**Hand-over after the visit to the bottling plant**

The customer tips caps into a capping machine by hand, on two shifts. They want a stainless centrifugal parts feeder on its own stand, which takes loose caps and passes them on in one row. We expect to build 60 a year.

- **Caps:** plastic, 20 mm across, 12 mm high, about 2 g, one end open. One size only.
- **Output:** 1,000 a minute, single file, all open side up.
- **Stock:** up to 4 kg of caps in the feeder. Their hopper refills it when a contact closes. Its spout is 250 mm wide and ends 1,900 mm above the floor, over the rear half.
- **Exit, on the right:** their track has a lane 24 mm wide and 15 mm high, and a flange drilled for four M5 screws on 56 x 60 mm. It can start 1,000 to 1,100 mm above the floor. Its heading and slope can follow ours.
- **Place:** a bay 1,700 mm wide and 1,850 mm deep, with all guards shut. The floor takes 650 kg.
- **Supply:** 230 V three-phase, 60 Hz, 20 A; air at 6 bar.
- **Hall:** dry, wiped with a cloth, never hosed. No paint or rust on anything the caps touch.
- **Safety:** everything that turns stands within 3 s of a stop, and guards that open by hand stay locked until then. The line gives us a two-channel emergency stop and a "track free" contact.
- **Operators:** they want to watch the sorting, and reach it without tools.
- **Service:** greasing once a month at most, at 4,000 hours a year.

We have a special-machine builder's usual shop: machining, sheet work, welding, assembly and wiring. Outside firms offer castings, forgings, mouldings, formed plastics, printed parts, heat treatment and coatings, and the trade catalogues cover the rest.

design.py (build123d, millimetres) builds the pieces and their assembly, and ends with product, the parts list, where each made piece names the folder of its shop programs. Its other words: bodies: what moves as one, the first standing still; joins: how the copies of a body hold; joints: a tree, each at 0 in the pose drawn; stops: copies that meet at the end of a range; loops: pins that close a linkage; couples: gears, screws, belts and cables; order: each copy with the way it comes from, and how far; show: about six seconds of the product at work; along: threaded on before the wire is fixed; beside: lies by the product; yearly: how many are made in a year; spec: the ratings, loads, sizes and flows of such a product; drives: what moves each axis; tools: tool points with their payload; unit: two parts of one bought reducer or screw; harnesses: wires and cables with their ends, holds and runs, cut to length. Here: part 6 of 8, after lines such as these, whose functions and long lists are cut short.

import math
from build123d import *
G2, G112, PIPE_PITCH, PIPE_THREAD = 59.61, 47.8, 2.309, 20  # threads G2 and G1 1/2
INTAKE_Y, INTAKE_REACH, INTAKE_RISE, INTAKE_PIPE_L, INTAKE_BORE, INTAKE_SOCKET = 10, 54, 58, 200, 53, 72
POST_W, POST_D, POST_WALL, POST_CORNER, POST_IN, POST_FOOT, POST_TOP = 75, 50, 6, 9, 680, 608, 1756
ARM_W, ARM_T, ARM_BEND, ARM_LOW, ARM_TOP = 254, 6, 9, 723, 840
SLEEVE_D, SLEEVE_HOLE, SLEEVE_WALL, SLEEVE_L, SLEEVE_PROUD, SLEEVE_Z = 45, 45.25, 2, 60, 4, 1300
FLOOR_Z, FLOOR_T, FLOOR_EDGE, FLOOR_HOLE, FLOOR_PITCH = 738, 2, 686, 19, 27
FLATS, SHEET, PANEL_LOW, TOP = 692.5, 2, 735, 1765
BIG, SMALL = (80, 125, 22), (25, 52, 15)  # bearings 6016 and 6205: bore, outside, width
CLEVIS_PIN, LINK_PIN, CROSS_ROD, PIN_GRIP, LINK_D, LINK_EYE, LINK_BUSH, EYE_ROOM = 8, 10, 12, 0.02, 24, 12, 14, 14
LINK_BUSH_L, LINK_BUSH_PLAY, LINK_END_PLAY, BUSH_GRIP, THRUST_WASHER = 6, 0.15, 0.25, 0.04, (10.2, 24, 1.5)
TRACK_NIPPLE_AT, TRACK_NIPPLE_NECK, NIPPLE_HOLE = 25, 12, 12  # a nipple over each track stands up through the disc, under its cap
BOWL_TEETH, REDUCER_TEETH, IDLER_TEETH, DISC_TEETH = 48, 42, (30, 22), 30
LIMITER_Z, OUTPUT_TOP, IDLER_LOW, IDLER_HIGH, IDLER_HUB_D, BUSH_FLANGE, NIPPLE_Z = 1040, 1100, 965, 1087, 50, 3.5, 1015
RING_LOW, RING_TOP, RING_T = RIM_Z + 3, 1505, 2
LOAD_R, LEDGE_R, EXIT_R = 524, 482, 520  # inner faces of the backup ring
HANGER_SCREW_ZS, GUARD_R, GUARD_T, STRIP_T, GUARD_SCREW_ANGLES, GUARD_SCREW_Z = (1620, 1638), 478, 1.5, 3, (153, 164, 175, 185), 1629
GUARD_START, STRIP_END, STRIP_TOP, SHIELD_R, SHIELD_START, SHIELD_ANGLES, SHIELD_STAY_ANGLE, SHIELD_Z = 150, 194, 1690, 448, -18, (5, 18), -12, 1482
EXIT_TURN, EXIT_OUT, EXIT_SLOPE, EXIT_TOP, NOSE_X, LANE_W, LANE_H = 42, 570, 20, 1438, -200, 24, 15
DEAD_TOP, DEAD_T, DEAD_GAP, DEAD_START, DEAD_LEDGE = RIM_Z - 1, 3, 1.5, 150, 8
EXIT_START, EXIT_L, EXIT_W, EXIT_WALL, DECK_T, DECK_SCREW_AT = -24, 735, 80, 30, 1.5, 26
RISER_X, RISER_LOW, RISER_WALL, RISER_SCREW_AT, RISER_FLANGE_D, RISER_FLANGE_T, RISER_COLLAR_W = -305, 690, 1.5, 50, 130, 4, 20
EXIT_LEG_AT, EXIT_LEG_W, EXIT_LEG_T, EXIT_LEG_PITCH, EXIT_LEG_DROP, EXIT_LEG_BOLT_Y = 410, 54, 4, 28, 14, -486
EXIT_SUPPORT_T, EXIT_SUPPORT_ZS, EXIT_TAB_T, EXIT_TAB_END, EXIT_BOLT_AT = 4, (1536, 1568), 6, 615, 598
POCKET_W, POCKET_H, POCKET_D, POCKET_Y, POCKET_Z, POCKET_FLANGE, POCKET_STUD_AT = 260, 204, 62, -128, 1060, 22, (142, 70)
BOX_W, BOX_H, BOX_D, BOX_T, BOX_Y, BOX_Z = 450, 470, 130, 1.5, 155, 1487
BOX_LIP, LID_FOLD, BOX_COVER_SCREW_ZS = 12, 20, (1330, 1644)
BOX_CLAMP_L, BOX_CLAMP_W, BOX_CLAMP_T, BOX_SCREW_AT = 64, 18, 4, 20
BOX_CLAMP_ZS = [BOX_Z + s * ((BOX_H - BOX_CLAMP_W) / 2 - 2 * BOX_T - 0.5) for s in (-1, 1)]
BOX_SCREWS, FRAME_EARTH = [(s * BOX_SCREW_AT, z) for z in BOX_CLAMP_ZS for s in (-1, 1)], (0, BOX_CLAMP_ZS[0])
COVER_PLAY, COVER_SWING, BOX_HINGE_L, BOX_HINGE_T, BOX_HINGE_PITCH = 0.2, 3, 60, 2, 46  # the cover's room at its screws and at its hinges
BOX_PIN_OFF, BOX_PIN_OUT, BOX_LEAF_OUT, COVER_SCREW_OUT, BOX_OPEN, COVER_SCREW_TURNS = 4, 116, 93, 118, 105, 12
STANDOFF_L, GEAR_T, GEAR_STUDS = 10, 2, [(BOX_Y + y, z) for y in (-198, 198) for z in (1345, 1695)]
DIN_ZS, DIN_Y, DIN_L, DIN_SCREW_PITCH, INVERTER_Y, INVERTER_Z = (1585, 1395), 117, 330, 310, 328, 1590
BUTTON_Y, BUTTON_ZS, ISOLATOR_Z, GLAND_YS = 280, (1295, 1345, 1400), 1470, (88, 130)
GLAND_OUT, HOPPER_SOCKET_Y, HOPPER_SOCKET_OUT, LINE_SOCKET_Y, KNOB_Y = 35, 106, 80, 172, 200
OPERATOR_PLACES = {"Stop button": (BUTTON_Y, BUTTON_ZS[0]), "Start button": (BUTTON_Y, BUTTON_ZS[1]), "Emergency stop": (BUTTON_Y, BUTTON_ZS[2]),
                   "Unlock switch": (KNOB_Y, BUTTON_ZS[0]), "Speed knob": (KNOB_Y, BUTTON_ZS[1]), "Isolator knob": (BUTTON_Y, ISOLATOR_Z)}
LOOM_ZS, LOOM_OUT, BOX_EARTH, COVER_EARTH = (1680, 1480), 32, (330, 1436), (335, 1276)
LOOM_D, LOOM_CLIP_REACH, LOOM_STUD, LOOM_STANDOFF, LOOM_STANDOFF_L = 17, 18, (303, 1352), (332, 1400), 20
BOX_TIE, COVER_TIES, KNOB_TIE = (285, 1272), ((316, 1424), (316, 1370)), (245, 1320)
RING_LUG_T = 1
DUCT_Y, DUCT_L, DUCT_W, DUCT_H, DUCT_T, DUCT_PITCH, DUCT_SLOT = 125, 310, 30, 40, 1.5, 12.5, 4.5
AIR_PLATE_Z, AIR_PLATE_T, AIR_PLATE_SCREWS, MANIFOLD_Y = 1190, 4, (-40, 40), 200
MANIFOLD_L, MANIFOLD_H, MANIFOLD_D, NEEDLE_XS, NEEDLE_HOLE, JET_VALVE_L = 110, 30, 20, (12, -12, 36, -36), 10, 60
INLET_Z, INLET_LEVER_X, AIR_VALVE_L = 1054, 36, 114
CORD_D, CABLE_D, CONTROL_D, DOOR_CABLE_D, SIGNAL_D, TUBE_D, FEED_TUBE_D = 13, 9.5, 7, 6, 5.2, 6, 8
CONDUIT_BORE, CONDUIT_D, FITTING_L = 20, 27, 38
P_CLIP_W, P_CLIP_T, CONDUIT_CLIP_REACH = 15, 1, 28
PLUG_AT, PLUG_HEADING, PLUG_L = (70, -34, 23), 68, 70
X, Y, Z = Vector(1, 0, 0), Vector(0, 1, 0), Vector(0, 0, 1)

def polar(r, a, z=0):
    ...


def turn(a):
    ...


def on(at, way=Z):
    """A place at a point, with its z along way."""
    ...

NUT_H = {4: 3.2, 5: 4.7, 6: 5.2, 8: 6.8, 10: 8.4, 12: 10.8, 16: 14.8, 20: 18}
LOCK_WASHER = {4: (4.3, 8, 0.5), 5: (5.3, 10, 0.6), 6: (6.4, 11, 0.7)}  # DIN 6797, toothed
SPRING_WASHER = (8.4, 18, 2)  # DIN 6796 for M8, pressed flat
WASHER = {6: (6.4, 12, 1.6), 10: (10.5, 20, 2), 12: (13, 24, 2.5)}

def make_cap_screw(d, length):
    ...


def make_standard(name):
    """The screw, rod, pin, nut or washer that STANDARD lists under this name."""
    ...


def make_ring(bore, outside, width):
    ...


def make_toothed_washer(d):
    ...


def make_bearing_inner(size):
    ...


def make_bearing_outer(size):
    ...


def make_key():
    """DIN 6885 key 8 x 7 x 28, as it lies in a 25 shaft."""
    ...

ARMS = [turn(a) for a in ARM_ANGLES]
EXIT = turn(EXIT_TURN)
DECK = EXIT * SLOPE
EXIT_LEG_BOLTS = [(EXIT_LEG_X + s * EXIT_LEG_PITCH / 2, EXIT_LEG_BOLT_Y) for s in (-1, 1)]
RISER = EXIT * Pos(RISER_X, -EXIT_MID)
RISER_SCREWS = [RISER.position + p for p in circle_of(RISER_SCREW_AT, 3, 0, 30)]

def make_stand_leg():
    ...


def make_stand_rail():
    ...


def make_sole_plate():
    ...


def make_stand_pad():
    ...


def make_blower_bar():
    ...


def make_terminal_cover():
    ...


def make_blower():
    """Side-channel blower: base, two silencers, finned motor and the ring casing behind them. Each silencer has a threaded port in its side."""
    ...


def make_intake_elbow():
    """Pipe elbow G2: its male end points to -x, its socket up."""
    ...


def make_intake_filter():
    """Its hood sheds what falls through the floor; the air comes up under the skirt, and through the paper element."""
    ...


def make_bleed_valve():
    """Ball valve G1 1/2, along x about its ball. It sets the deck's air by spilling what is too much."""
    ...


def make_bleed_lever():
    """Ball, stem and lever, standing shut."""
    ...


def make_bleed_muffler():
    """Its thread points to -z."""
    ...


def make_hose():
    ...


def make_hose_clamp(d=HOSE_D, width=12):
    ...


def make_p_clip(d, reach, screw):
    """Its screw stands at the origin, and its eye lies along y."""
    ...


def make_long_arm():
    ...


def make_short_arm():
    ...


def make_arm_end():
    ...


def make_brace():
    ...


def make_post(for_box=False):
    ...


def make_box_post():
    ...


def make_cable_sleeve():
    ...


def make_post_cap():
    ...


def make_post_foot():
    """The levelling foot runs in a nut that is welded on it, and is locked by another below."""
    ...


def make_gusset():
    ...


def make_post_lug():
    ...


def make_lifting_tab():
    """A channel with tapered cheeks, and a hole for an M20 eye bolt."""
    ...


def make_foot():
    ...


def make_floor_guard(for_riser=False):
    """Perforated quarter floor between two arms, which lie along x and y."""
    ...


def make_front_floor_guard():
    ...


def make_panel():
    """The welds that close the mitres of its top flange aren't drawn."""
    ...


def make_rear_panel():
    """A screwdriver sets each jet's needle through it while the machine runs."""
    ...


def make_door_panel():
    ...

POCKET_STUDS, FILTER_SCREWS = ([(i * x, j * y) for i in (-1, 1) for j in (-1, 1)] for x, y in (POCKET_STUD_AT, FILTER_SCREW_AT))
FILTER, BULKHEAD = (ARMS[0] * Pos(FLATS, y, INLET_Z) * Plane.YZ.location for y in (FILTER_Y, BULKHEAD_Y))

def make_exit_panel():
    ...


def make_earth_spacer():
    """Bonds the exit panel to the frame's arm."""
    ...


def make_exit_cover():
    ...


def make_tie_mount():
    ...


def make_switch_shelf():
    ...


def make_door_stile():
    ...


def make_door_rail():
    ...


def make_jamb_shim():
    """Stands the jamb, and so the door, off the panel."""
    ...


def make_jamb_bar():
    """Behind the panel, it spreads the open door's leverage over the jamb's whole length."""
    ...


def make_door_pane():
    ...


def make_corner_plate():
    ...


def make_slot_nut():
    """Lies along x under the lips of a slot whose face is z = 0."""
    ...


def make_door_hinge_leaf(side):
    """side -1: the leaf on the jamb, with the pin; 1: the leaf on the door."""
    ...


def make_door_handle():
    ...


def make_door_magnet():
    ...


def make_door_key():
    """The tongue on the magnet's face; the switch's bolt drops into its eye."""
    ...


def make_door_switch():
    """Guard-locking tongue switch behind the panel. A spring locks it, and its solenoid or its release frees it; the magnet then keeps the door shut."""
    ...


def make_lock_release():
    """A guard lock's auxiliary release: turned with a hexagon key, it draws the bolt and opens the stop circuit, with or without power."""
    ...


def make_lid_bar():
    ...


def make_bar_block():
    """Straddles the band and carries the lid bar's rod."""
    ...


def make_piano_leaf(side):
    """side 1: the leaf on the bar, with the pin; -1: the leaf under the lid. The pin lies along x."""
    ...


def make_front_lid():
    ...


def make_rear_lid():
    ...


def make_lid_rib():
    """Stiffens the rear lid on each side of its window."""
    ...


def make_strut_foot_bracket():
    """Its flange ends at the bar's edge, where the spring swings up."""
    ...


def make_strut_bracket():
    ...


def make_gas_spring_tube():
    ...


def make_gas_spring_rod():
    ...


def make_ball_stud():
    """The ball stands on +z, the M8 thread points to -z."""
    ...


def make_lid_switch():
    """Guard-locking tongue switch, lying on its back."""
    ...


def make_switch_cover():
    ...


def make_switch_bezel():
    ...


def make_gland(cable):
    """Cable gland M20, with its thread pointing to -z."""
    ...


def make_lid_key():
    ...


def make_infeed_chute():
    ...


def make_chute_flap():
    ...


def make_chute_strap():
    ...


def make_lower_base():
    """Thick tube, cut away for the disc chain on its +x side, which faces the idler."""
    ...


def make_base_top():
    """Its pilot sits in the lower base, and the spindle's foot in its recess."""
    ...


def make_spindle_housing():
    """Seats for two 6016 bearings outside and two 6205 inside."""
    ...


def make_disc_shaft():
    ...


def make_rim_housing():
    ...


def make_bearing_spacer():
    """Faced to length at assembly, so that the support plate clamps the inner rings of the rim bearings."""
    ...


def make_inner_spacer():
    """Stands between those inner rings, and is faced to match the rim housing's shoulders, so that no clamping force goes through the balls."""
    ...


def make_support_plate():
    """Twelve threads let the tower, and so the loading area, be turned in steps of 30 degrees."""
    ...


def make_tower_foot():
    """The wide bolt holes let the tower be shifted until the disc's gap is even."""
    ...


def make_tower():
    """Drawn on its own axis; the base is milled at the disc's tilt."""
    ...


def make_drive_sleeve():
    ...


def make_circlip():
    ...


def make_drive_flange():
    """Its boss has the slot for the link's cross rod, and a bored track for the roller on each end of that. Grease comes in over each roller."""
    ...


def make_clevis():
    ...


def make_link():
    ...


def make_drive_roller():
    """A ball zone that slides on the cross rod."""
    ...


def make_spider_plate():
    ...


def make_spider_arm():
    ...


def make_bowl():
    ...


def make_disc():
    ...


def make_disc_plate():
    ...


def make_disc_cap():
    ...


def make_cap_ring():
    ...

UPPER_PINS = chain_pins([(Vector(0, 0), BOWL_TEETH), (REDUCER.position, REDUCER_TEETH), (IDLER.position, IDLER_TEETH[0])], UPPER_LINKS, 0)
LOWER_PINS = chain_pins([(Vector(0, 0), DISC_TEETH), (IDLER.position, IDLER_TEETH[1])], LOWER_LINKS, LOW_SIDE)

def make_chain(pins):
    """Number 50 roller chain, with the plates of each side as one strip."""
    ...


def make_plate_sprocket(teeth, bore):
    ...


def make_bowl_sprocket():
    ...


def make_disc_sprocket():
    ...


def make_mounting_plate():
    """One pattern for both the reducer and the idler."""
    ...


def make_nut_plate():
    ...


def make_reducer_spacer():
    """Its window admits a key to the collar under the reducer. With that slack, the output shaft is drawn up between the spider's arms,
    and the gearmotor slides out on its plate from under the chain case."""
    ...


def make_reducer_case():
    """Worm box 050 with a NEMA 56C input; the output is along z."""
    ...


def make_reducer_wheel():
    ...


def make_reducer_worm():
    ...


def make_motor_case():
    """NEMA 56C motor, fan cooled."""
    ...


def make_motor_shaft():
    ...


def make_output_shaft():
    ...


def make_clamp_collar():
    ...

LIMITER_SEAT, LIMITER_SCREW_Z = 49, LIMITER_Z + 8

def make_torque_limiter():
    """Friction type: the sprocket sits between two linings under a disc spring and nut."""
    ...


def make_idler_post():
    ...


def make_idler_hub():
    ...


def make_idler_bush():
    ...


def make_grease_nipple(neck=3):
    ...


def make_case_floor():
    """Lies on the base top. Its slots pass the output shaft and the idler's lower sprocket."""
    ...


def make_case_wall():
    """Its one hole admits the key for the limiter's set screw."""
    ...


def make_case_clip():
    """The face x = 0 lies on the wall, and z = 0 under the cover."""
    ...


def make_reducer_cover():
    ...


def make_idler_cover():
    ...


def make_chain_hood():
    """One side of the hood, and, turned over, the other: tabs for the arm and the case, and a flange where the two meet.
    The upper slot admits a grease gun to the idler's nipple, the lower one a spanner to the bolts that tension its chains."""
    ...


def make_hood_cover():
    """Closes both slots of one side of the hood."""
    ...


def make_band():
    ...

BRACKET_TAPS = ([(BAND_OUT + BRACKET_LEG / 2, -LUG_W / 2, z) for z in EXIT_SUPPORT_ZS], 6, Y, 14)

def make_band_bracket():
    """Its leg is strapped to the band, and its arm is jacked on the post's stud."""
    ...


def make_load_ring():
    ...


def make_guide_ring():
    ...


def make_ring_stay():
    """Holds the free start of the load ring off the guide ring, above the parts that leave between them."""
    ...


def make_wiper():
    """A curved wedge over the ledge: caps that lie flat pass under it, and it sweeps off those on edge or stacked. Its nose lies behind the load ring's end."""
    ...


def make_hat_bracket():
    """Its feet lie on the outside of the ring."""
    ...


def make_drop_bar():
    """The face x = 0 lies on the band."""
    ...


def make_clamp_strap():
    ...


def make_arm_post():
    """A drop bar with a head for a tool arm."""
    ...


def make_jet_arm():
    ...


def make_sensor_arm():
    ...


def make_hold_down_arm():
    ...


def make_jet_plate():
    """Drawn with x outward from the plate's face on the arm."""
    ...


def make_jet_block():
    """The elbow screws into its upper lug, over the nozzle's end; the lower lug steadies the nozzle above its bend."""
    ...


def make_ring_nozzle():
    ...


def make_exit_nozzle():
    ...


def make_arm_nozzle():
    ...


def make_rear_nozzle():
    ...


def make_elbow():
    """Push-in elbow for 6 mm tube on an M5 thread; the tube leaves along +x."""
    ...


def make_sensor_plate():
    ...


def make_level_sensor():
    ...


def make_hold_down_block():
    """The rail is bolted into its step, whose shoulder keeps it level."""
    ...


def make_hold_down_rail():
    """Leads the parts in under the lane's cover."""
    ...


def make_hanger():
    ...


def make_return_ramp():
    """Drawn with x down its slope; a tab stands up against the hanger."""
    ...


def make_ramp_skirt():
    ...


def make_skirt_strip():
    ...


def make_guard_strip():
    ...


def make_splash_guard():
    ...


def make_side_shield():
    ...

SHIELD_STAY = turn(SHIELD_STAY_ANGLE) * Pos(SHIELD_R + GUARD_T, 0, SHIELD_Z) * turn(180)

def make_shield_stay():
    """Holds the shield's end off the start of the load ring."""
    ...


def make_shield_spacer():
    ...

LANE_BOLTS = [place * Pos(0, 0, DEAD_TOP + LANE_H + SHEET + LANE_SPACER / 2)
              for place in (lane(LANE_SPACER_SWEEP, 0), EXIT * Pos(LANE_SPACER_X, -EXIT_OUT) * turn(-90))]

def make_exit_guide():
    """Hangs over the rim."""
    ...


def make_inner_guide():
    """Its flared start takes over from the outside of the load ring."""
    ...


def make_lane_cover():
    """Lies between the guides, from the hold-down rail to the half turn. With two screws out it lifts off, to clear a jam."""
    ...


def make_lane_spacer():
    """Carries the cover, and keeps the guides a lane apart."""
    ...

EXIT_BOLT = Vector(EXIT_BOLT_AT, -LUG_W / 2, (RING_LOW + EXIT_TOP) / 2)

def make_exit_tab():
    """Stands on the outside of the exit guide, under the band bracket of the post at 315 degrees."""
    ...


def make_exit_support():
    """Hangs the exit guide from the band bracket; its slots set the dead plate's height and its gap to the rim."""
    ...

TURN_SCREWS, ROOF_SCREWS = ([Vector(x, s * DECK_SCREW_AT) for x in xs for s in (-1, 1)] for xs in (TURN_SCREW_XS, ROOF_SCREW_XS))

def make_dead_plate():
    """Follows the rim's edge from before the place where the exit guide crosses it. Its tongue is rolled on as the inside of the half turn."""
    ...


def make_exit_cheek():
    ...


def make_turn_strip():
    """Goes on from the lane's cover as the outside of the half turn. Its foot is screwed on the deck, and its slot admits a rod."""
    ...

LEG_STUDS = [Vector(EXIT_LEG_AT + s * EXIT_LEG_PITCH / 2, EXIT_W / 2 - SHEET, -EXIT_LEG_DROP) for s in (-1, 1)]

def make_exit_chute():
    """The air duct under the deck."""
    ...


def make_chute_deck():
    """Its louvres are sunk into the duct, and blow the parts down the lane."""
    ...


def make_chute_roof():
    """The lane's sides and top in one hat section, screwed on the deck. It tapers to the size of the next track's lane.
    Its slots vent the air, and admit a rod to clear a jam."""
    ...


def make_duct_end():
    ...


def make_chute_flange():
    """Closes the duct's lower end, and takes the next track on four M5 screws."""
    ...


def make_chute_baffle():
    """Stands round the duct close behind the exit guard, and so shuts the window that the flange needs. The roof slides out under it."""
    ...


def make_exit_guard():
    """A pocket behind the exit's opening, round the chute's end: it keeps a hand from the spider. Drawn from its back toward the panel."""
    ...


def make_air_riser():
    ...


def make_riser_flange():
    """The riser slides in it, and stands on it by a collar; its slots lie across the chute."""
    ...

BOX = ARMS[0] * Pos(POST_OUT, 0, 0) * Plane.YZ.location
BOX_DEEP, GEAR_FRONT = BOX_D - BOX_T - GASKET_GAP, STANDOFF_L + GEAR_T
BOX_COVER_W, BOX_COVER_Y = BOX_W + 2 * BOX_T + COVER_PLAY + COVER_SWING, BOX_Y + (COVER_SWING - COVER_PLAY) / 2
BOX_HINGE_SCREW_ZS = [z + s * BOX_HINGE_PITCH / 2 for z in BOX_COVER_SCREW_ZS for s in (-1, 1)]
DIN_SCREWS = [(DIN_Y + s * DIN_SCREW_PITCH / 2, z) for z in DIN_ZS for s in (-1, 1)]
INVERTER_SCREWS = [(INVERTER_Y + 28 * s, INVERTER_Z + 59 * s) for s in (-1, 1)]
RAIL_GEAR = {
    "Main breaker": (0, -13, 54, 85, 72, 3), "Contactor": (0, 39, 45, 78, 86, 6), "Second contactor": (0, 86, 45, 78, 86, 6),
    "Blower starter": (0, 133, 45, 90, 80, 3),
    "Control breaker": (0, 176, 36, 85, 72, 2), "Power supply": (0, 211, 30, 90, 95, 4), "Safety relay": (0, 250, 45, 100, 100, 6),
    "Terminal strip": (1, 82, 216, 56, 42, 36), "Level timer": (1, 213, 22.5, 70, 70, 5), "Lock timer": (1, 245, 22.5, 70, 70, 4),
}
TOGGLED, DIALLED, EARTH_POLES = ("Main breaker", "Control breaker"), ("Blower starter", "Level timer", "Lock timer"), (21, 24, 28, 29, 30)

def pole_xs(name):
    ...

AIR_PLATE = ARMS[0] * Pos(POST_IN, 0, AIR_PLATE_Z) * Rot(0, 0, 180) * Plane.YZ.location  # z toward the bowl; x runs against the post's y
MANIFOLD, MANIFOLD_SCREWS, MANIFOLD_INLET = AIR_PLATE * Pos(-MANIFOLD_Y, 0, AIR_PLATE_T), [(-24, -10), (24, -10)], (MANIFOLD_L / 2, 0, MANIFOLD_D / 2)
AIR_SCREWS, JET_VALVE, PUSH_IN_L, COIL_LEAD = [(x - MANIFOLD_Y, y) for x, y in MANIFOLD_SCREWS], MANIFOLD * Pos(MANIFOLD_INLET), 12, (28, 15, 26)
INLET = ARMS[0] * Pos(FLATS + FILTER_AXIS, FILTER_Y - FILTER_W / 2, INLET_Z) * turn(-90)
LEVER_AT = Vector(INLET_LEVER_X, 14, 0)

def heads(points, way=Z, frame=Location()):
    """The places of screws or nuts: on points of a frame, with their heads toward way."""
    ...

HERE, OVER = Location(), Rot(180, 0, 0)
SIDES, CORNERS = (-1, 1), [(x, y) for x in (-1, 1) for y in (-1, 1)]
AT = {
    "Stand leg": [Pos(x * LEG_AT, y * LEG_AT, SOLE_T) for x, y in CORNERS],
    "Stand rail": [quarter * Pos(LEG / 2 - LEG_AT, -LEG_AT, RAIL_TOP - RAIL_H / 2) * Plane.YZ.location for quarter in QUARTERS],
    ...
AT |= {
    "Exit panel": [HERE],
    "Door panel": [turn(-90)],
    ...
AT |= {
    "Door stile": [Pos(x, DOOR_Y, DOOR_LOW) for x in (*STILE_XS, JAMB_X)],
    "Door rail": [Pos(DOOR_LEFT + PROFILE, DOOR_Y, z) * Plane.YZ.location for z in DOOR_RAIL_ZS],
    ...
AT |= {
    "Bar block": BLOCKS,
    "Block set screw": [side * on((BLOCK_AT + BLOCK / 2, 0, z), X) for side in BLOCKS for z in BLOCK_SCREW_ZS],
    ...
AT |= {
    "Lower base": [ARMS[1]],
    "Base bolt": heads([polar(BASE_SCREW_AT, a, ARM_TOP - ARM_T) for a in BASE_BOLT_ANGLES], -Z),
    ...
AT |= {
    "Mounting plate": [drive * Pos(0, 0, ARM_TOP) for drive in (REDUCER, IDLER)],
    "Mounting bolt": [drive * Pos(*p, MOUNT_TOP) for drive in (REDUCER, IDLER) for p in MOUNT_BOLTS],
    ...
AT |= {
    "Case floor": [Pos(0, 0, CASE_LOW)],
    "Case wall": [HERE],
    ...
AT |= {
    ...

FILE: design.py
    "Guard screw": [turn(a) * on((GUARD_R, 0, GUARD_SCREW_Z), -X) for a in GUARD_SCREW_ANGLES],
    "Guard nut": [turn(a) * on((GUARD_R + GUARD_T + STRIP_T, 0, GUARD_SCREW_Z), X) for a in GUARD_SCREW_ANGLES],
    "Side shield": [HERE],
    "Shield spacer": [turn(a) * on((SHIELD_R + GUARD_T, 0, SHIELD_Z), X) for a in SHIELD_ANGLES],
    "Shield screw": [turn(a) * on((r, 0, SHIELD_Z), way) for r, way in ((EXIT_R + RING_T, X), (SHIELD_R, -X))
                     for a in SHIELD_ANGLES] + heads([(GUARD_T, 0, 0)], X, SHIELD_STAY),
    "Shield stay": [SHIELD_STAY],
}

POCKET = Pos(FLATS - SHEET - POCKET_D, POCKET_Y, POCKET_Z) * Plane.YZ.location
EXIT_SEATS = heads([Vector(p) - Y * EXIT_SUPPORT_T for p in (*BRACKET_TAPS[0], EXIT_BOLT)], -Y, ARMS[3])
RISER_SEAT = FLOOR_Z + FLOOR_T + RISER_FLANGE_T
CHUTE_STUDS = heads(LEG_STUDS, Y, DECK)
CHUTE_SEATS = [stud * Pos(0, 0, SHEET + EXIT_LEG_T) for stud in CHUTE_STUDS]
LEG_SEATS = heads([(x, y, ARM_TOP + EXIT_LEG_T) for x, y in EXIT_LEG_BOLTS], Z, EXIT)
AT |= {
    "Exit guide": [HERE],
    "Inner guide": [HERE],
    "Lane cover": [Pos(0, 0, DEAD_TOP + LANE_H)],
    "Lane spacer": [bolt * Rot(0, -90, 0) for bolt in LANE_BOLTS],
    "Lane screw": [bolt * on((RING_T, 0, 0), X) for bolt in LANE_BOLTS],
    "Lane nut": [bolt * on((-LANE_W - RING_T, 0, 0), -X) for bolt in LANE_BOLTS],
    "Exit tab": ARMS[3:],
    "Exit support": ARMS[3:],
    "Exit support washer": EXIT_SEATS[:2],
    "Exit support bolt": [seat * Pos(0, 0, WASHER[6][2]) for seat in EXIT_SEATS[:2]],
    "Exit tab washer": EXIT_SEATS[2:],
    "Exit tab bolt": [EXIT_SEATS[2] * Pos(0, 0, WASHER[6][2])],
    "Dead plate": [EXIT],
    "Exit cheek": [EXIT * Pos(0, s * (LANE_W + SHEET) / 2) for s in SIDES],
    "Turn strip": [EXIT],
    "Turn screw": heads([p + Z * SHEET for p in TURN_SCREWS], Z, DECK),
    "Exit chute": [DECK],
    "Chute deck": [DECK],
    "Deck nut": heads([p - Z * DECK_T for p in TURN_SCREWS + ROOF_SCREWS], -Z, DECK),
    "Chute roof": [DECK],
    "Roof screw": heads([p + Z * DECK_T for p in ROOF_SCREWS], Z, DECK),
    "Duct end": [DECK],
    "Chute flange": [DECK],
    "Chute baffle": [HERE],
    "Chute stud": CHUTE_STUDS,
    "Chute washer": CHUTE_SEATS,
    "Chute nut": [seat * Pos(0, 0, WASHER[6][2]) for seat in CHUTE_SEATS],
    "Exit guard": [POCKET],
    "Exit guard stud": heads([(*p, POCKET_D + SHEET) for p in POCKET_STUDS], -Z, POCKET),
    "Exit guard nut": heads([(*p, POCKET_D - BOX_T) for p in POCKET_STUDS], -Z, POCKET),
    "Air riser": [RISER],
    "Riser flange": [RISER * Pos(0, 0, FLOOR_Z + FLOOR_T)],
    "Riser collar": [RISER * Pos(0, 0, RISER_SEAT) * turn(170)],
    "Riser screw": heads([p + Z * RISER_SEAT for p in RISER_SCREWS]),
    "Riser nut": heads([p + Z * FLOOR_Z for p in RISER_SCREWS], -Z),
    "Exit leg": [EXIT],
    "Exit leg washer": LEG_SEATS,
    "Exit leg bolt": [seat * Pos(0, 0, WASHER[6][2]) for seat in LEG_SEATS],
}

OPERATORS = {name: BOX * Pos(y, z, BOX_D) for name, (y, z) in OPERATOR_PLACES.items()}
CONTACTS = [place * Pos(0, 0, -BOX_T) for place in OPERATORS.values()]
EARTH_SEATS = [BOX * Pos(*BOX_EARTH, GEAR_FRONT), BOX * on((*COVER_EARTH, BOX_D - BOX_T), -Z), BOX * Pos(*FRAME_EARTH, BOX_T + BOX_CLAMP_T)]
BOX_HINGES = [BOX * Pos(BOX_COVER_Y + BOX_COVER_W / 2 + BOX_PIN_OFF, z, BOX_PIN_OUT) for z in BOX_COVER_SCREW_ZS]
LEAF_SEATS = heads([(x, z, out) for x, out in ((BOX_Y + BOX_W / 2, BOX_LEAF_OUT), (BOX_COVER_Y + BOX_COVER_W / 2, COVER_SCREW_OUT))
                    for z in BOX_HINGE_SCREW_ZS], X, BOX)
DUCTS = [BOX * Pos(DUCT_Y, z, GEAR_FRONT) for z in LOOM_ZS]
BOX_GLANDS = heads([(y, BOX_Z - BOX_H / 2, GLAND_OUT) for y in GLAND_YS], -Y, BOX)
HOPPER_SOCKET, PLUG = BOX * on((HOPPER_SOCKET_Y, BOX_Z - BOX_H / 2, HOPPER_SOCKET_OUT), -Y), on(PLUG_AT, polar(1, PLUG_HEADING))
LINE_SOCKET = BOX * on((LINE_SOCKET_Y, BOX_Z - BOX_H / 2, GLAND_OUT), -Y)
LOOM_CLIPS = [BOX * Pos(*LOOM_STUD, GEAR_FRONT) * turn(180), BOX * Pos(*LOOM_STANDOFF, BOX_D - LOOM_STANDOFF_L) * OVER]
AT["Tie mount"] += [BOX * Pos(*BOX_TIE, BOX_T) * turn(-90), *[BOX * Pos(*p, BOX_D - BOX_T) * OVER for p in COVER_TIES],
                    BOX * Pos(*KNOB_TIE, BOX_D - BOX_T) * OVER * turn(90)]
BOX_MOUNT, COVER_MOUNTS = 12, (13, 14, 15)
AT |= {name: [place] for name, place in OPERATORS.items()}
AT |= {name: [BOX * Pos(middle, DIN_ZS[rail], GEAR_FRONT)] for name, (rail, middle, *_) in RAIL_GEAR.items()}
AT |= {
    "Control box": [BOX * Pos(BOX_Y, BOX_Z)],
    "Box rim": [BOX * Pos(BOX_Y, BOX_Z, BOX_DEEP - BOX_T)],
    "Box clamp": [BOX * Pos(0, z, BOX_T) for z in BOX_CLAMP_ZS],
    "Box bolt": heads([(*p, BOX_T + BOX_CLAMP_T) for p in BOX_SCREWS], Z, BOX),
    "Sleeve grommet": [BOX * Pos(0, SLEEVE_Z)],
    "Gear plate": [BOX * Pos(0, 0, GEAR_FRONT - GEAR_T)],
    "Gear nut": heads([(*p, STANDOFF_L) for p in DIN_SCREWS + INVERTER_SCREWS], -Z, BOX),
    "Gear standoff": heads([(*p, 0) for p in GEAR_STUDS], Z, BOX),
    "Gear screw": heads([(*p, GEAR_FRONT) for p in GEAR_STUDS], Z, BOX),
    "Earth stud": heads([(*BOX_EARTH, STANDOFF_L)], Z, BOX),
    "Cover earth stud": heads([(*COVER_EARTH, BOX_D)], -Z, BOX),
    "Frame earth stud": heads([(*FRAME_EARTH, 25 - POST_WALL)], Z, BOX),
    "Stud toothed washer": EARTH_SEATS,
    "Earth stud nut": [seat * Pos(0, 0, LOCK_WASHER[5][2]) for seat in EARTH_SEATS],
    "Earth lug nut": [seat * Pos(0, 0, LOCK_WASHER[5][2] + NUT_H[5] + RING_LUG_T) for seat in EARTH_SEATS],
    "Loom stud": heads([(*LOOM_STUD, STANDOFF_L)], Z, BOX),
    "Loom standoff": heads([(*LOOM_STANDOFF, BOX_D)], -Z, BOX),
    "Loom clip": LOOM_CLIPS,
    "Loom clip nut": [LOOM_CLIPS[0] * Pos(0, 0, 2 * P_CLIP_T)],
    "Loom clip screw": [LOOM_CLIPS[1] * Pos(0, 0, 2 * P_CLIP_T)],
    "Wire duct": DUCTS,
    "Duct lid": DUCTS,
    "DIN rail": [BOX * Pos(DIN_Y, z, GEAR_FRONT) for z in DIN_ZS],
    "Rail toothed washer": heads([(*p, GEAR_FRONT + 1) for p in DIN_SCREWS], Z, BOX),
    "Rail screw": heads([(*p, GEAR_FRONT + 1 + LOCK_WASHER[4][2]) for p in DIN_SCREWS], Z, BOX),
    "Inverter": [BOX * Pos(INVERTER_Y, INVERTER_Z, GEAR_FRONT)],
    "Inverter screw": heads([(*p, GEAR_FRONT + 4) for p in INVERTER_SCREWS], Z, BOX),
    "Box cover": [BOX * Pos(BOX_COVER_Y, BOX_Z, BOX_D) * Rot(0, 180, 0)],
    "Cover gasket": [BOX * Pos(BOX_Y, BOX_Z, BOX_D - BOX_T) * Rot(0, 180, 0)],
    "Box cover screw": heads([(BOX_COVER_Y - BOX_COVER_W / 2, z, COVER_SCREW_OUT) for z in BOX_COVER_SCREW_ZS], -X, BOX),
    "Box cover nut": heads([(BOX_Y - BOX_W / 2 + BOX_T, z, COVER_SCREW_OUT) for z in BOX_COVER_SCREW_ZS], X, BOX),
    "Box hinge leaf": BOX_HINGES,
    "Cover hinge leaf": BOX_HINGES,
    "Box hinge screw": [seat * Pos(0, 0, BOX_HINGE_T) for seat in LEAF_SEATS],
    "Box hinge nut": [seat * Pos(0, 0, -BOX_T) * OVER for seat in LEAF_SEATS],
    "Button nut": [place * OVER for place in CONTACTS[:-1]],
    "Isolator": CONTACTS[-1:],
    "Terminal bar": [AT["Terminal strip"][0] * Pos(x, 0) for k, x in enumerate(pole_xs("Terminal strip"), 1) if k not in EARTH_POLES],
    "Earth terminal bar": [AT["Terminal strip"][0] * Pos(pole_xs("Terminal strip")[k - 1], 0) for k in EARTH_POLES],
    "Hopper socket": [HOPPER_SOCKET],
    "Line socket": [LINE_SOCKET],
    "Bridging plug": [LINE_SOCKET],
    "Socket nut": [socket * Pos(0, 0, -BOX_T) * OVER for socket in (HOPPER_SOCKET, LINE_SOCKET)],
    "Conduit fitting": [BOX_GLANDS[0], PLUG * Pos(0, 0, PLUG_L)],
    "Cable gland": BOX_GLANDS[1:],
    "Gland nut": [place * Pos(0, 0, -BOX_T) * OVER for place in BOX_GLANDS],
    "Mains plug": [PLUG],
    "Air plate": [AIR_PLATE],
    "Air plate screw": heads([(0, y, AIR_PLATE_T) for y in AIR_PLATE_SCREWS], Z, AIR_PLATE),
    "Filter regulator": [FILTER],
    "Regulator screw": heads([(*p, 3) for p in FILTER_SCREWS], Z, FILTER),
    "Regulator nut": heads([(*p, -SHEET) for p in FILTER_SCREWS], -Z, FILTER),
    "Bulkhead elbow": [BULKHEAD],
    "Bulkhead nut": [BULKHEAD * Pos(0, 0, -SHEET) * OVER],
    "Valve manifold": [MANIFOLD],
    "Jet valve": [JET_VALVE],
    "Air gear screw": heads([(*p, MANIFOLD_D) for p in MANIFOLD_SCREWS], Z, MANIFOLD),
    "Air valve": [INLET],
    "Air valve lever": [INLET * Pos(LEVER_AT)],
    "Air coupler": heads([(AIR_VALVE_L, 0, 0)], X, INLET),
}

STANDARD = {
    "Blower bolt": "ISO4017 M10x16", "Blower screw": "ISO4762 M8x20", "Terminal cover screw": "ISO7380 M4x12", "Foot nut": "ISO4032 M20",
    "Foot weld nut": "ISO4032 M20", "Foot bolt": "ISO4017 M8x25", "Floor screw": "ISO7380 M6x10",
    "Panel screw": "ISO7380 M6x10", "Exit cover screw": "ISO7380 M4x8", "Exit cover nut": "CLINCH M4", "Rear panel nut": "CLINCH M4",
    "Earth screw": "ISO7380 M6x20", "Lid switch screw": "ISO4762 M5x35", "Lid switch nut": "ISO7040 M5", "Switch cover screw": "ISO7380 M4x8",
    "Corner screw": "ISO7380 M5x12", "Jamb screw": "ISO7380 M5x16", "Jamb leaf screw": "ISO7380 M5x10",
    "Door leaf screw": "ISO7380 M5x10",
    "Handle screw": "ISO4762 M5x12", "Magnet screw": "ISO7380 M4x16", "Door switch screw": "ISO7380 M4x12",
    "Block set screw": "ISO4026 M8x20", "Bar rod": "ROD M12x145", "Bar nut": "ISO4032 M12", "Bar dome nut": "DIN1587 M12", "Piano screw": "ISO7380 M4x10",
    "Front lid screw": "ISO7380 M4x16", "Front lid nut": "DIN1587 M4", "Rear lid screw": "ISO7380 M4x16", "Rear lid nut": "DIN1587 M4",
    "Rib screw": "ISO7380 M4x25", "Rib nut": "ISO10511 M4",
    "Strut bar screw": "ISO7380 M5x12", "Strut lid screw": "ISO7380 M5x25", "Strut lid nut": "ISO7040 M5", "Ball stud nut": "ISO7040 M8",
    "Key screw": "ISO7380 M4x20", "Key nut": "ISO10511 M4", "Flap screw": "ISO7380 M4x10", "Flap nut": "ISO10511 M4", "Strap screw": "ISO4762 M6x16",
    "Base bolt": "ISO4017 M10x25", "Base top screw": "ISO4762 M10x45", "Spindle screw": "ISO4762 M10x40", "Hub set screw": "ISO4026 M6x12",
    "Sprocket screw": "ISO4762 M8x20", "Spider bolt": "ISO4017 M8x25", "Bowl stud": "ROD M12x140", "Bowl lock nut": "ISO4032 M12",
    "Bowl jack nut": "ISO4032 M12",
    "Bowl clamp nut": "ISO4032 M12", "Support screw": "ISO10642 M6x25", "Clevis pin": "ISO2338 8x40", "Link pin": "ISO2338 10x40", "Cross rod": "ISO2338 12x55",
    "Tower screw": "ISO10642 M8x25", "Tower washer": "ISO7089 M12", "Tower bolt": "ISO4017 M12x30", "Flange screw": "ISO4762 M5x12",
    "Disc bolt": "ISO4017 M8x25",
    "Mounting bolt": "ISO4017 M10x30", "Reducer screw": "ISO10642 M8x70", "Idler screw": "ISO10642 M12x35",
    "Case nut": "CLINCH M4", "Case screw": "ISO7380 M6x10", "Case cover screw": "ISO7380 M4x8", "Hood screw": "ISO7380 M4x10", "Hood nut": "ISO10511 M4",
    "Hood cover nut": "CLINCH M4", "Hood cover screw": "ISO7380 M4x8",
    "Band stud": "ROD M16x120", "Band nut": "ISO4032 M16", "Ring rod": "ROD M10x120", "Wiper screw": "ISO4762 M4x16", "Wiper nut": "ISO10511 M4",
    "Lap screw": "ISO7380 M5x12", "Lap nut": "ISO7040 M5",
    "Stay screw": "ISO7380 M5x12", "Hat nut": "ISO4032 M10",
    "Inner bar nut": "ISO4032 M10", "Rod washer": "ISO7089 M10", "Outer bar nut": "ISO4032 M10", "Clamp screw": "ISO4762 M6x25",
    "Clamp stud": "ROD M6x60", "Clamp nut": "ISO4032 M6",
    "Arm washer": "ISO7089 M6", "Arm screw": "ISO4017 M6x30", "Plate screw": "ISO7380 M5x12",
    "Jet screw": "ISO7380 M4x10", "Sensor screw": "ISO4762 M4x25", "Hold-down screw": "ISO4762 M5x25", "Hold-down rod": "ROD M12x180",
    "Hold-down rail nut": "ISO7040 M5", "Hold-down nut": "ISO4032 M12",
    "Hanger bolt": "ISO4017 M8x40", "Hanger screw": "ISO7380 M5x16", "Skirt screw": "ISO7380 M4x12", "Skirt nut": "ISO10511 M4", "Guard screw": "ISO7380 M4x12",
    "Guard nut": "ISO10511 M4", "Shield screw": "ISO7380 M5x12", "Riser screw": "ISO4762 M4x10", "Riser nut": "CLINCH M4",
    "Exit leg washer": "ISO7089 M6", "Exit leg bolt": "ISO4017 M6x16", "Exit support washer": "ISO7089 M6", "Exit support bolt": "ISO4017 M6x16",
    "Exit tab washer": "ISO7089 M6", "Exit tab bolt": "ISO4017 M6x12", "Exit guard stud": "STUD M5x12",
    "Exit guard nut": "ISO7040 M5", "Lane screw": "ISO4762 M4x35", "Lane nut": "CLINCH M4", "Turn screw": "ISO7380 M4x8", "Roof screw": "ISO7380 M4x8",
    "Deck nut": "CLINCH M4", "Chute stud": "STUD M6x18", "Chute washer": "ISO7089 M6", "Chute nut": "ISO7040 M6",
    "Box bolt": "ISO7380 M6x12", "Gear standoff": f"STANDOFF M5x{STANDOFF_L}", "Gear screw": "ISO4762 M5x10", "Earth stud": "STUD M5x16",
    "Frame earth stud": "ISO4026 M5x25", "Earth stud nut": "ISO4032 M5", "Earth lug nut": "ISO7040 M5", "Box hinge screw": "ISO7380 M4x6",
    "Box hinge nut": "CLINCH M4", "Cover earth stud": "STUD M5x16", "Rail screw": "ISO7380 M4x6", "Inverter screw": "ISO4762 M4x8",
    "Box cover screw": "ISO7380 M4x8", "Box cover nut": "CLINCH M4", "Air plate screw": "ISO7380 M6x10", "Air gear screw": "ISO4762 M4x25",
    "Regulator screw": "ISO7380 M4x8", "Regulator nut": "CLINCH M4", "Gear nut": "CLINCH M4",
    "Loom stud": "STUD M5x12", "Loom standoff": f"STANDOFF M5x{LOOM_STANDOFF_L}", "Loom clip nut": "ISO7040 M5", "Loom clip screw": "ISO7380 M5x10",
}
THREAD_LOCKED = ("Blower bolt", "Block set screw", "Hub set screw", "Sprocket screw", "Spider bolt", "Support screw", "Tower screw", "Flange screw",
                 "Reducer screw", "Idler screw")  # they turn or shake
# A clinch part must be harder than its sheet, and these sit in 304
HARDENED = ("Exit cover nut", "Rear panel nut", "Case nut", "Hood cover nut", "Riser nut", "Lane nut", "Deck nut", "Box hinge nut", "Box cover nut",
            "Regulator nut", "Exit guard stud", "Chute stud", "Cover earth stud", "Gear standoff", "Loom standoff")


def copies(name, piece=None):
    """Each copy of a piece at its place; of the standard part of that name if none is given."""
    piece = piece or make_standard(name)
    return [place * piece for place in AT[name]]


if __name__ == "__main__":
    assembly = Compound(children=[
        *copies("Stand leg", make_stand_leg()),  # Stand leg
        *copies("Stand rail", make_stand_rail()),  # Stand rail
        *copies("Sole plate", make_sole_plate()),  # Sole plate
        *copies("Stand pad", make_stand_pad()),  # Stand pad
        *copies("Blower bar", make_blower_bar()),  # Blower bar
        *copies("Blower", make_blower()),  # Blower
        *copies("Blower bolt"),  # Blower bolt
        *copies("Blower screw"),  # Blower screw
        *copies("Conduit clip", make_p_clip(CONDUIT_D, CONDUIT_CLIP_REACH, 8)),  # Conduit clip
        *copies("Intake elbow", make_intake_elbow()),  # Intake elbow
        *copies("Intake pipe", make_ring(INTAKE_BORE, G2, INTAKE_PIPE_L)),  # Intake pipe
        *copies("Intake filter", make_intake_filter()),  # Intake filter
        *copies("Bleed valve", make_bleed_valve()),  # Bleed valve
        *copies("Bleed lever", make_bleed_lever()),  # Bleed lever
        *copies("Bleed muffler", make_bleed_muffler()),  # Bleed muffler
        *copies("Hose", make_hose()),  # Hose
        *copies("Hose clamp", make_hose_clamp()),  # Hose clamp
        *copies("Long arm", make_long_arm()),  # Long arm
        *copies("Short arm", make_short_arm()),  # Short arm
        *copies("Arm end", make_arm_end()),  # Arm end
        *copies("Brace", make_brace()),  # Brace
        *copies("Box post", make_box_post()),  # Box post
        *copies("Post", make_post()),  # Post
        *copies("Post cap", make_post_cap()),  # Post cap
        *copies("Post foot", make_post_foot()),  # Post foot
        *copies("Gusset", make_gusset()),  # Gusset
        *copies("Post lug", make_post_lug()),  # Post lug
        *copies("Lifting tab", make_lifting_tab()),  # Lifting tab
        *copies("Cable sleeve", make_cable_sleeve()),  # Cable sleeve
        *copies("Levelling foot", make_foot()),  # Levelling foot
        *copies("Foot nut"),  # Foot nut
        *copies("Foot weld nut"),  # Foot weld nut
        *copies("Foot bolt"),  # Foot bolt
        *copies("Floor guard", make_floor_guard()),  # Floor guard
        *copies("Front floor guard", make_front_floor_guard()),  # Front floor guard
        *copies("Floor screw"),  # Floor screw
        *copies("Exit panel", make_exit_panel()),  # Exit panel
        *copies("Door panel", make_door_panel()),  # Door panel
        *copies("Rear panel", make_rear_panel()),  # Rear panel
        *copies("Plain panel", make_panel()),  # Plain panel
        *copies("Panel screw"),  # Panel screw
        *copies("Exit cover", make_exit_cover()),  # Exit cover
        *copies("Exit cover screw"),  # Exit cover screw

        *copies("Exit cover nut"),  # Exit cover nut
        *copies("Rear panel nut"),  # Rear panel nut
        *copies("Earth screw"),  # Earth screw
        *copies("Earth toothed washer", make_toothed_washer(6)),  # Earth toothed washer
        *copies("Earth spacer", make_earth_spacer()),  # Earth spacer
        *copies("Tie mount", make_tie_mount()),  # Tie mount
        *copies("Switch shelf", make_switch_shelf()),  # Switch shelf
        *copies("Lid switch", make_lid_switch()),  # Lid switch
        *copies("Switch cover", make_switch_cover()),  # Switch cover
        *copies("Switch bezel", make_switch_bezel()),  # Switch bezel
        *copies("Lid release", make_lock_release()),  # Lid release
        *copies("Switch cover screw"),  # Switch cover screw
        *copies("Lid switch screw"),  # Lid switch screw
        *copies("Lid switch nut"),  # Lid switch nut
        *copies("Switch gland", make_gland(CONTROL_D)),  # Switch gland
        *copies("Door stile", make_door_stile()),  # Door stile
        *copies("Door rail", make_door_rail()),  # Door rail
        *copies("Door pane", make_door_pane()),  # Door pane
        *copies("Corner plate", make_corner_plate()),  # Corner plate
        *copies("Corner screw"),  # Corner screw
        *copies("Door slot nut", make_slot_nut()),  # Door slot nut
        *copies("Jamb slot nut", make_slot_nut()),  # Jamb slot nut
        *copies("Jamb shim", make_jamb_shim()),  # Jamb shim
        *copies("Jamb bar", make_jamb_bar()),  # Jamb bar
        *copies("Jamb screw"),  # Jamb screw
        *copies("Hinge jamb leaf", make_door_hinge_leaf(-1)),  # Hinge jamb leaf
        *copies("Hinge door leaf", make_door_hinge_leaf(1)),  # Hinge door leaf
        *copies("Jamb leaf screw"),  # Jamb leaf screw
        *copies("Door leaf screw"),  # Door leaf screw
        *copies("Door handle", make_door_handle()),  # Door handle
        *copies("Handle screw"),  # Handle screw
        *copies("Door magnet", make_door_magnet()),  # Door magnet
        *copies("Door key", make_door_key()),  # Door key
        *copies("Magnet screw"),  # Magnet screw
        *copies("Door switch", make_door_switch()),  # Door switch
        *copies("Door release", make_lock_release()),  # Door release
        *copies("Door switch screw"),  # Door switch screw
        *copies("Bar block", make_bar_block()),  # Bar block
        *copies("Block set screw"),  # Block set screw
        *copies("Bar rod"),  # Bar rod
        *copies("Bar nut"),  # Bar nut
        *copies("Bar dome nut"),  # Bar dome nut
        *copies("Lid bar", make_lid_bar()),  # Lid bar
        *copies("Piano bar leaf", make_piano_leaf(1)),  # Piano bar leaf
        *copies("Piano lid leaf", make_piano_leaf(-1)),  # Piano lid leaf
        *copies("Piano screw"),  # Piano screw
        *copies("Front lid", make_front_lid()),  # Front lid
        *copies("Front lid screw"),  # Front lid screw
        *copies("Front lid nut"),  # Front lid nut
        *copies("Rear lid", make_rear_lid()),  # Rear lid
        *copies("Rear lid screw"),  # Rear lid screw
        *copies("Rear lid nut"),  # Rear lid nut
        *copies("Lid rib", make_lid_rib()),  # Lid rib
        *copies("Rib screw"),  # Rib screw
        *copies("Rib nut"),  # Rib nut
        *copies("Strut foot bracket", make_strut_foot_bracket()),  # Strut foot bracket
        *copies("Strut bracket", make_strut_bracket()),  # Strut bracket
        *copies("Strut bar screw"),  # Strut bar screw
        *copies("Strut lid screw"),  # Strut lid screw
        *copies("Strut lid nut"),  # Strut lid nut
        *copies("Ball stud", make_ball_stud()),  # Ball stud
        *copies("Ball stud nut"),  # Ball stud nut
        *copies("Gas spring tube", make_gas_spring_tube()),  # Gas spring tube
        *copies("Gas spring rod", make_gas_spring_rod()),  # Gas spring rod
        *copies("Lid key", make_lid_key()),  # Lid key
        *copies("Key screw"),  # Key screw
        *copies("Key nut"),  # Key nut
        *copies("Infeed chute", make_infeed_chute()),  # Infeed chute
        *copies("Chute flap", make_chute_flap()),  # Chute flap
        *copies("Flap screw"),  # Flap screw
        *copies("Flap nut"),  # Flap nut
        *copies("Chute strap", make_chute_strap()),  # Chute strap
        *copies("Strap screw"),  # Strap screw
        *copies("Lower base", make_lower_base()),  # Lower base
        *copies("Base bolt"),  # Base bolt
        *copies("Base top", make_base_top()),  # Base top
        *copies("Base top screw"),  # Base top screw
        *copies("Spindle housing", make_spindle_housing()),  # Spindle housing
        *copies("Spindle screw"),  # Spindle screw
        *copies("Disc shaft", make_disc_shaft()),  # Disc shaft
        *copies("Shaft bearing inner", make_bearing_inner(SMALL)),  # Shaft bearing inner
        *copies("Shaft bearing outer", make_bearing_outer(SMALL)),  # Shaft bearing outer
        *copies("Key", make_key()),  # Key
        *copies("Disc sprocket", make_disc_sprocket()),  # Disc sprocket
        *copies("Hub set screw"),  # Hub set screw
        *copies("Rim housing", make_rim_housing()),  # Rim housing
        *copies("Rim bearing inner", make_bearing_inner(BIG)),  # Rim bearing inner
        *copies("Rim bearing outer", make_bearing_outer(BIG)),  # Rim bearing outer
        *copies("Inner spacer", make_inner_spacer()),  # Inner spacer
        *copies("Bearing spacer", make_bearing_spacer()),  # Bearing spacer
        *copies("Bowl sprocket", make_bowl_sprocket()),  # Bowl sprocket
        *copies("Sprocket screw"),  # Sprocket screw
        *copies("Spider plate", make_spider_plate()),  # Spider plate
        *copies("Spider arm", make_spider_arm()),  # Spider arm
        *copies("Spider bolt"),  # Spider bolt
        *copies("Bowl", make_bowl()),  # Bowl
        *copies("Bowl stud"),  # Bowl stud
        *copies("Bowl lock nut"),  # Bowl lock nut
        *copies("Bowl jack nut"),  # Bowl jack nut
        *copies("Bowl clamp nut"),  # Bowl clamp nut
        *copies("Support plate", make_support_plate()),  # Support plate
        *copies("Support screw"),  # Support screw
        *copies("Clevis", make_clevis()),  # Clevis
        *copies("Clevis pin"),  # Clevis pin
        *copies("Link pin"),  # Link pin
        *copies("Link", make_link()),  # Link
        *copies("Link bush", make_ring(LINK_PIN + LINK_BUSH_PLAY, LINK_BUSH + BUSH_GRIP, LINK_BUSH_L)),  # Link bush
        *copies("Thrust washer", make_ring(*THRUST_WASHER)),  # Thrust washer
        *copies("Cross rod"),  # Cross rod
        *copies("Drive roller", make_drive_roller()),  # Drive roller
        *copies("Tower foot", make_tower_foot()),  # Tower foot
        *copies("Tower screw"),  # Tower screw
        *copies("Tower washer"),  # Tower washer
        *copies("Tower bolt"),  # Tower bolt
        *copies("Tower", make_tower()),  # Tower
        *copies("Tower bearing inner", make_bearing_inner(BIG)),  # Tower bearing inner
        *copies("Tower bearing outer", make_bearing_outer(BIG)),  # Tower bearing outer
        *copies("Drive sleeve", make_drive_sleeve()),  # Drive sleeve
        *copies("Circlip", make_circlip()),  # Circlip
        *copies("Drive flange", make_drive_flange()),  # Drive flange
        *copies("Flange screw"),  # Flange screw
        *copies("Track nipple", make_grease_nipple(TRACK_NIPPLE_NECK)),  # Track nipple
        *copies("Disc", make_disc()),  # Disc
        *copies("Disc plate", make_disc_plate()),  # Disc plate
        *copies("Disc spring washer", make_ring(*SPRING_WASHER)),  # Disc spring washer
        *copies("Disc bolt"),  # Disc bolt
        *copies("Disc cap", make_disc_cap()),  # Disc cap
        *copies("Cap ring", make_cap_ring()),  # Cap ring
        *copies("Mounting plate", make_mounting_plate()),  # Mounting plate
        *copies("Mounting bolt"),  # Mounting bolt
        *copies("Nut plate", make_nut_plate()),  # Nut plate
        *copies("Reducer spacer", make_reducer_spacer()),  # Reducer spacer
        *copies("Reducer screw"),  # Reducer screw
        *copies("Reducer case", make_reducer_case()),  # Reducer case
        *copies("Reducer wheel", make_reducer_wheel()),  # Reducer wheel
        *copies("Reducer worm", make_reducer_worm()),  # Reducer worm
        *copies("Motor case", make_motor_case()),  # Motor case
        *copies("Motor shaft", make_motor_shaft()),  # Motor shaft
        *copies("Motor bolt", make_cap_screw(9.525, 25.4)),  # Motor bolt
        *copies("Blower terminal cover", make_terminal_cover()),  # Blower terminal cover
        *copies("Motor terminal cover", make_terminal_cover()),  # Motor terminal cover
        *copies("Terminal cover screw"),  # Terminal cover screw
        *copies("Terminal box gland", make_gland(CABLE_D)),  # Terminal box gland
        *copies("Output shaft", make_output_shaft()),  # Output shaft
        *copies("Clamp collar", make_clamp_collar()),  # Clamp collar
        *copies("Torque limiter", make_torque_limiter()),  # Torque limiter
        *copies("Reducer sprocket", make_plate_sprocket(REDUCER_TEETH, LIMITER_SEAT)),  # Reducer sprocket
        *copies("Idler post", make_idler_post()),  # Idler post
        *copies("Idler screw"),  # Idler screw
        *copies("Idler hub", make_idler_hub()),  # Idler hub
        *copies("Idler bush", make_idler_bush()),  # Idler bush
        *copies("Grease nipple", make_grease_nipple()),  # Grease nipple
        *copies("Upper idler sprocket", make_plate_sprocket(IDLER_TEETH[0], IDLER_HUB_D)),  # Upper idler sprocket
        *copies("Lower idler sprocket", make_plate_sprocket(IDLER_TEETH[1], IDLER_HUB_D)),  # Lower idler sprocket
        *copies("Upper chain", make_chain(UPPER_PINS)),  # Upper chain
        *copies("Lower chain", make_chain(LOWER_PINS)),  # Lower chain
        *copies("Case floor", make_case_floor()),  # Case floor
        *copies("Case wall", make_case_wall()),  # Case wall
        *copies("Case clip", make_case_clip()),  # Case clip
        *copies("Case nut"),  # Case nut
        *copies("Case screw"),  # Case screw
        *copies("Reducer cover", make_reducer_cover()),  # Reducer cover
        *copies("Idler cover", make_idler_cover()),  # Idler cover
        *copies("Case cover screw"),  # Case cover screw
        *copies("Chain hood", make_chain_hood()),  # Chain hood
        *copies("Hood screw"),  # Hood screw
        *copies("Hood nut"),  # Hood nut
        *copies("Hood cover", make_hood_cover()),  # Hood cover
        *copies("Hood cover nut"),  # Hood cover nut
        *copies("Hood cover screw"),  # Hood cover screw
        *copies("Band", make_band()),  # Band
        *copies("Band bracket", make_band_bracket()),  # Band bracket
        *copies("Band stud"),  # Band stud
        *copies("Band nut"),  # Band nut
        *copies("Load ring", make_load_ring()),  # Load ring
        *copies("Ring stay", make_ring_stay()),  # Ring stay
        *copies("Stay screw"),  # Stay screw
        *copies("Guide ring", make_guide_ring()),  # Guide ring
        *copies("Lap screw"),  # Lap screw
        *copies("Lap nut"),  # Lap nut
        *copies("Wiper", make_wiper()),  # Wiper
        *copies("Wiper screw"),  # Wiper screw
        *copies("Wiper nut"),  # Wiper nut
        *copies("Hat bracket", make_hat_bracket()),  # Hat bracket
        *copies("Ring rod"),  # Ring rod
        *copies("Hat nut"),  # Hat nut
        *copies("Inner bar nut"),  # Inner bar nut
        *copies("Rod washer"),  # Rod washer
        *copies("Outer bar nut"),  # Outer bar nut
        *copies("Drop bar", make_drop_bar()),  # Drop bar
        *copies("Arm post", make_arm_post()),  # Arm post
        *copies("Clamp strap", make_clamp_strap()),  # Clamp strap
        *copies("Clamp screw"),  # Clamp screw
        *copies("Clamp stud"),  # Clamp stud
        *copies("Clamp nut"),  # Clamp nut
        *copies("Jet arm", make_jet_arm()),  # Jet arm
        *copies("Hold-down arm", make_hold_down_arm()),  # Hold-down arm
        *copies("Sensor arm", make_sensor_arm()),  # Sensor arm
        *copies("Arm washer"),  # Arm washer
        *copies("Arm screw"),  # Arm screw
        *copies("Jet plate", make_jet_plate()),  # Jet plate
        *copies("Plate screw"),  # Plate screw
        *copies("Jet block", make_jet_block()),  # Jet block
        *copies("Jet screw"),  # Jet screw
        *copies("Arm nozzle", make_arm_nozzle()),  # Arm nozzle
        *copies("Ring nozzle", make_ring_nozzle()),  # Ring nozzle
        *copies("Exit nozzle", make_exit_nozzle()),  # Exit nozzle
        *copies("Rear nozzle", make_rear_nozzle()),  # Rear nozzle
        *copies("Jet elbow", make_elbow()),  # Jet elbow
        *copies("Sensor plate", make_sensor_plate()),  # Sensor plate
        *copies("Level sensor", make_level_sensor()),  # Level sensor
        *copies("Sensor screw"),  # Sensor screw
        *copies("Hold-down block", make_hold_down_block()),  # Hold-down block
        *copies("Hold-down rail", make_hold_down_rail()),  # Hold-down rail
        *copies("Hold-down screw"),  # Hold-down screw
        *copies("Hold-down rail nut"),  # Hold-down rail nut
        *copies("Hold-down rod"),  # Hold-down rod
        *copies("Hold-down nut"),  # Hold-down nut
        *copies("Hanger", make_hanger()),  # Hanger
        *copies("Hanger bolt"),  # Hanger bolt
        *copies("Hanger screw"),  # Hanger screw
        *copies("Return ramp", make_return_ramp()),  # Return ramp
        *copies("Ramp skirt", make_ramp_skirt()),  # Ramp skirt
        *copies("Skirt strip", make_skirt_strip()),  # Skirt strip
        *copies("Skirt screw"),  # Skirt screw
        *copies("Skirt nut"),  # Skirt nut
        *copies("Guard strip", make_guard_strip()),  # Guard strip
        *copies("Splash guard", make_splash_guard()),  # Splash guard
        *copies("Guard screw"),  # Guard screw
        *copies("Guard nut"),  # Guard nut
        *copies("Side shield", make_side_shield()),  # Side shield
        *copies("Shield spacer", make_shield_spacer()),  # Shield spacer
        *copies("Shield screw"),  # Shield screw
        *copies("Shield stay", make_shield_stay()),  # Shield stay
        *copies("Exit guide", make_exit_guide()),  # Exit guide
        *copies("Inner guide", make_inner_guide()),  # Inner guide
        *copies("Lane cover", make_lane_cover()),  # Lane cover
        *copies("Lane spacer", make_lane_spacer()),  # Lane spacer
        *copies("Lane screw"),  # Lane screw
        *copies("Lane nut"),  # Lane nut
        *copies("Exit tab", make_exit_tab()),  # Exit tab
        *copies("Exit support", make_exit_support()),  # Exit support
        *copies("Exit support washer"),  # Exit support washer
        *copies("Exit support bolt"),  # Exit support bolt
        *copies("Exit tab washer"),  # Exit tab washer
        *copies("Exit tab bolt"),  # Exit tab bolt
        *copies("Dead plate", make_dead_plate()),  # Dead plate
        *copies("Exit cheek", make_exit_cheek()),  # Exit cheek
        *copies("Turn strip", make_turn_strip()),  # Turn strip
        *copies("Turn screw"),  # Turn screw
        *copies("Exit chute", make_exit_chute()),  # Exit chute
        *copies("Chute deck", make_chute_deck()),  # Chute deck
        *copies("Deck nut"),  # Deck nut
        *copies("Chute roof", make_chute_roof()),  # Chute roof
        *copies("Roof screw"),  # Roof screw
        *copies("Duct end", make_duct_end()),  # Duct end
        *copies("Chute flange", make_chute_flange()),  # Chute flange
        *copies("Chute baffle", make_chute_baffle()),  # Chute baffle
        *copies("Chute stud"),  # Chute stud
        *copies("Chute washer"),  # Chute washer
        *copies("Chute nut"),  # Chute nut
        *copies("Exit guard", make_exit_guard()),  # Exit guard
        *copies("Exit guard stud"),  # Exit guard stud
        *copies("Exit guard nut"),  # Exit guard nut
        *copies("Air riser", make_air_riser()),  # Air riser
        *copies("Riser flange", make_riser_flange()),  # Riser flange
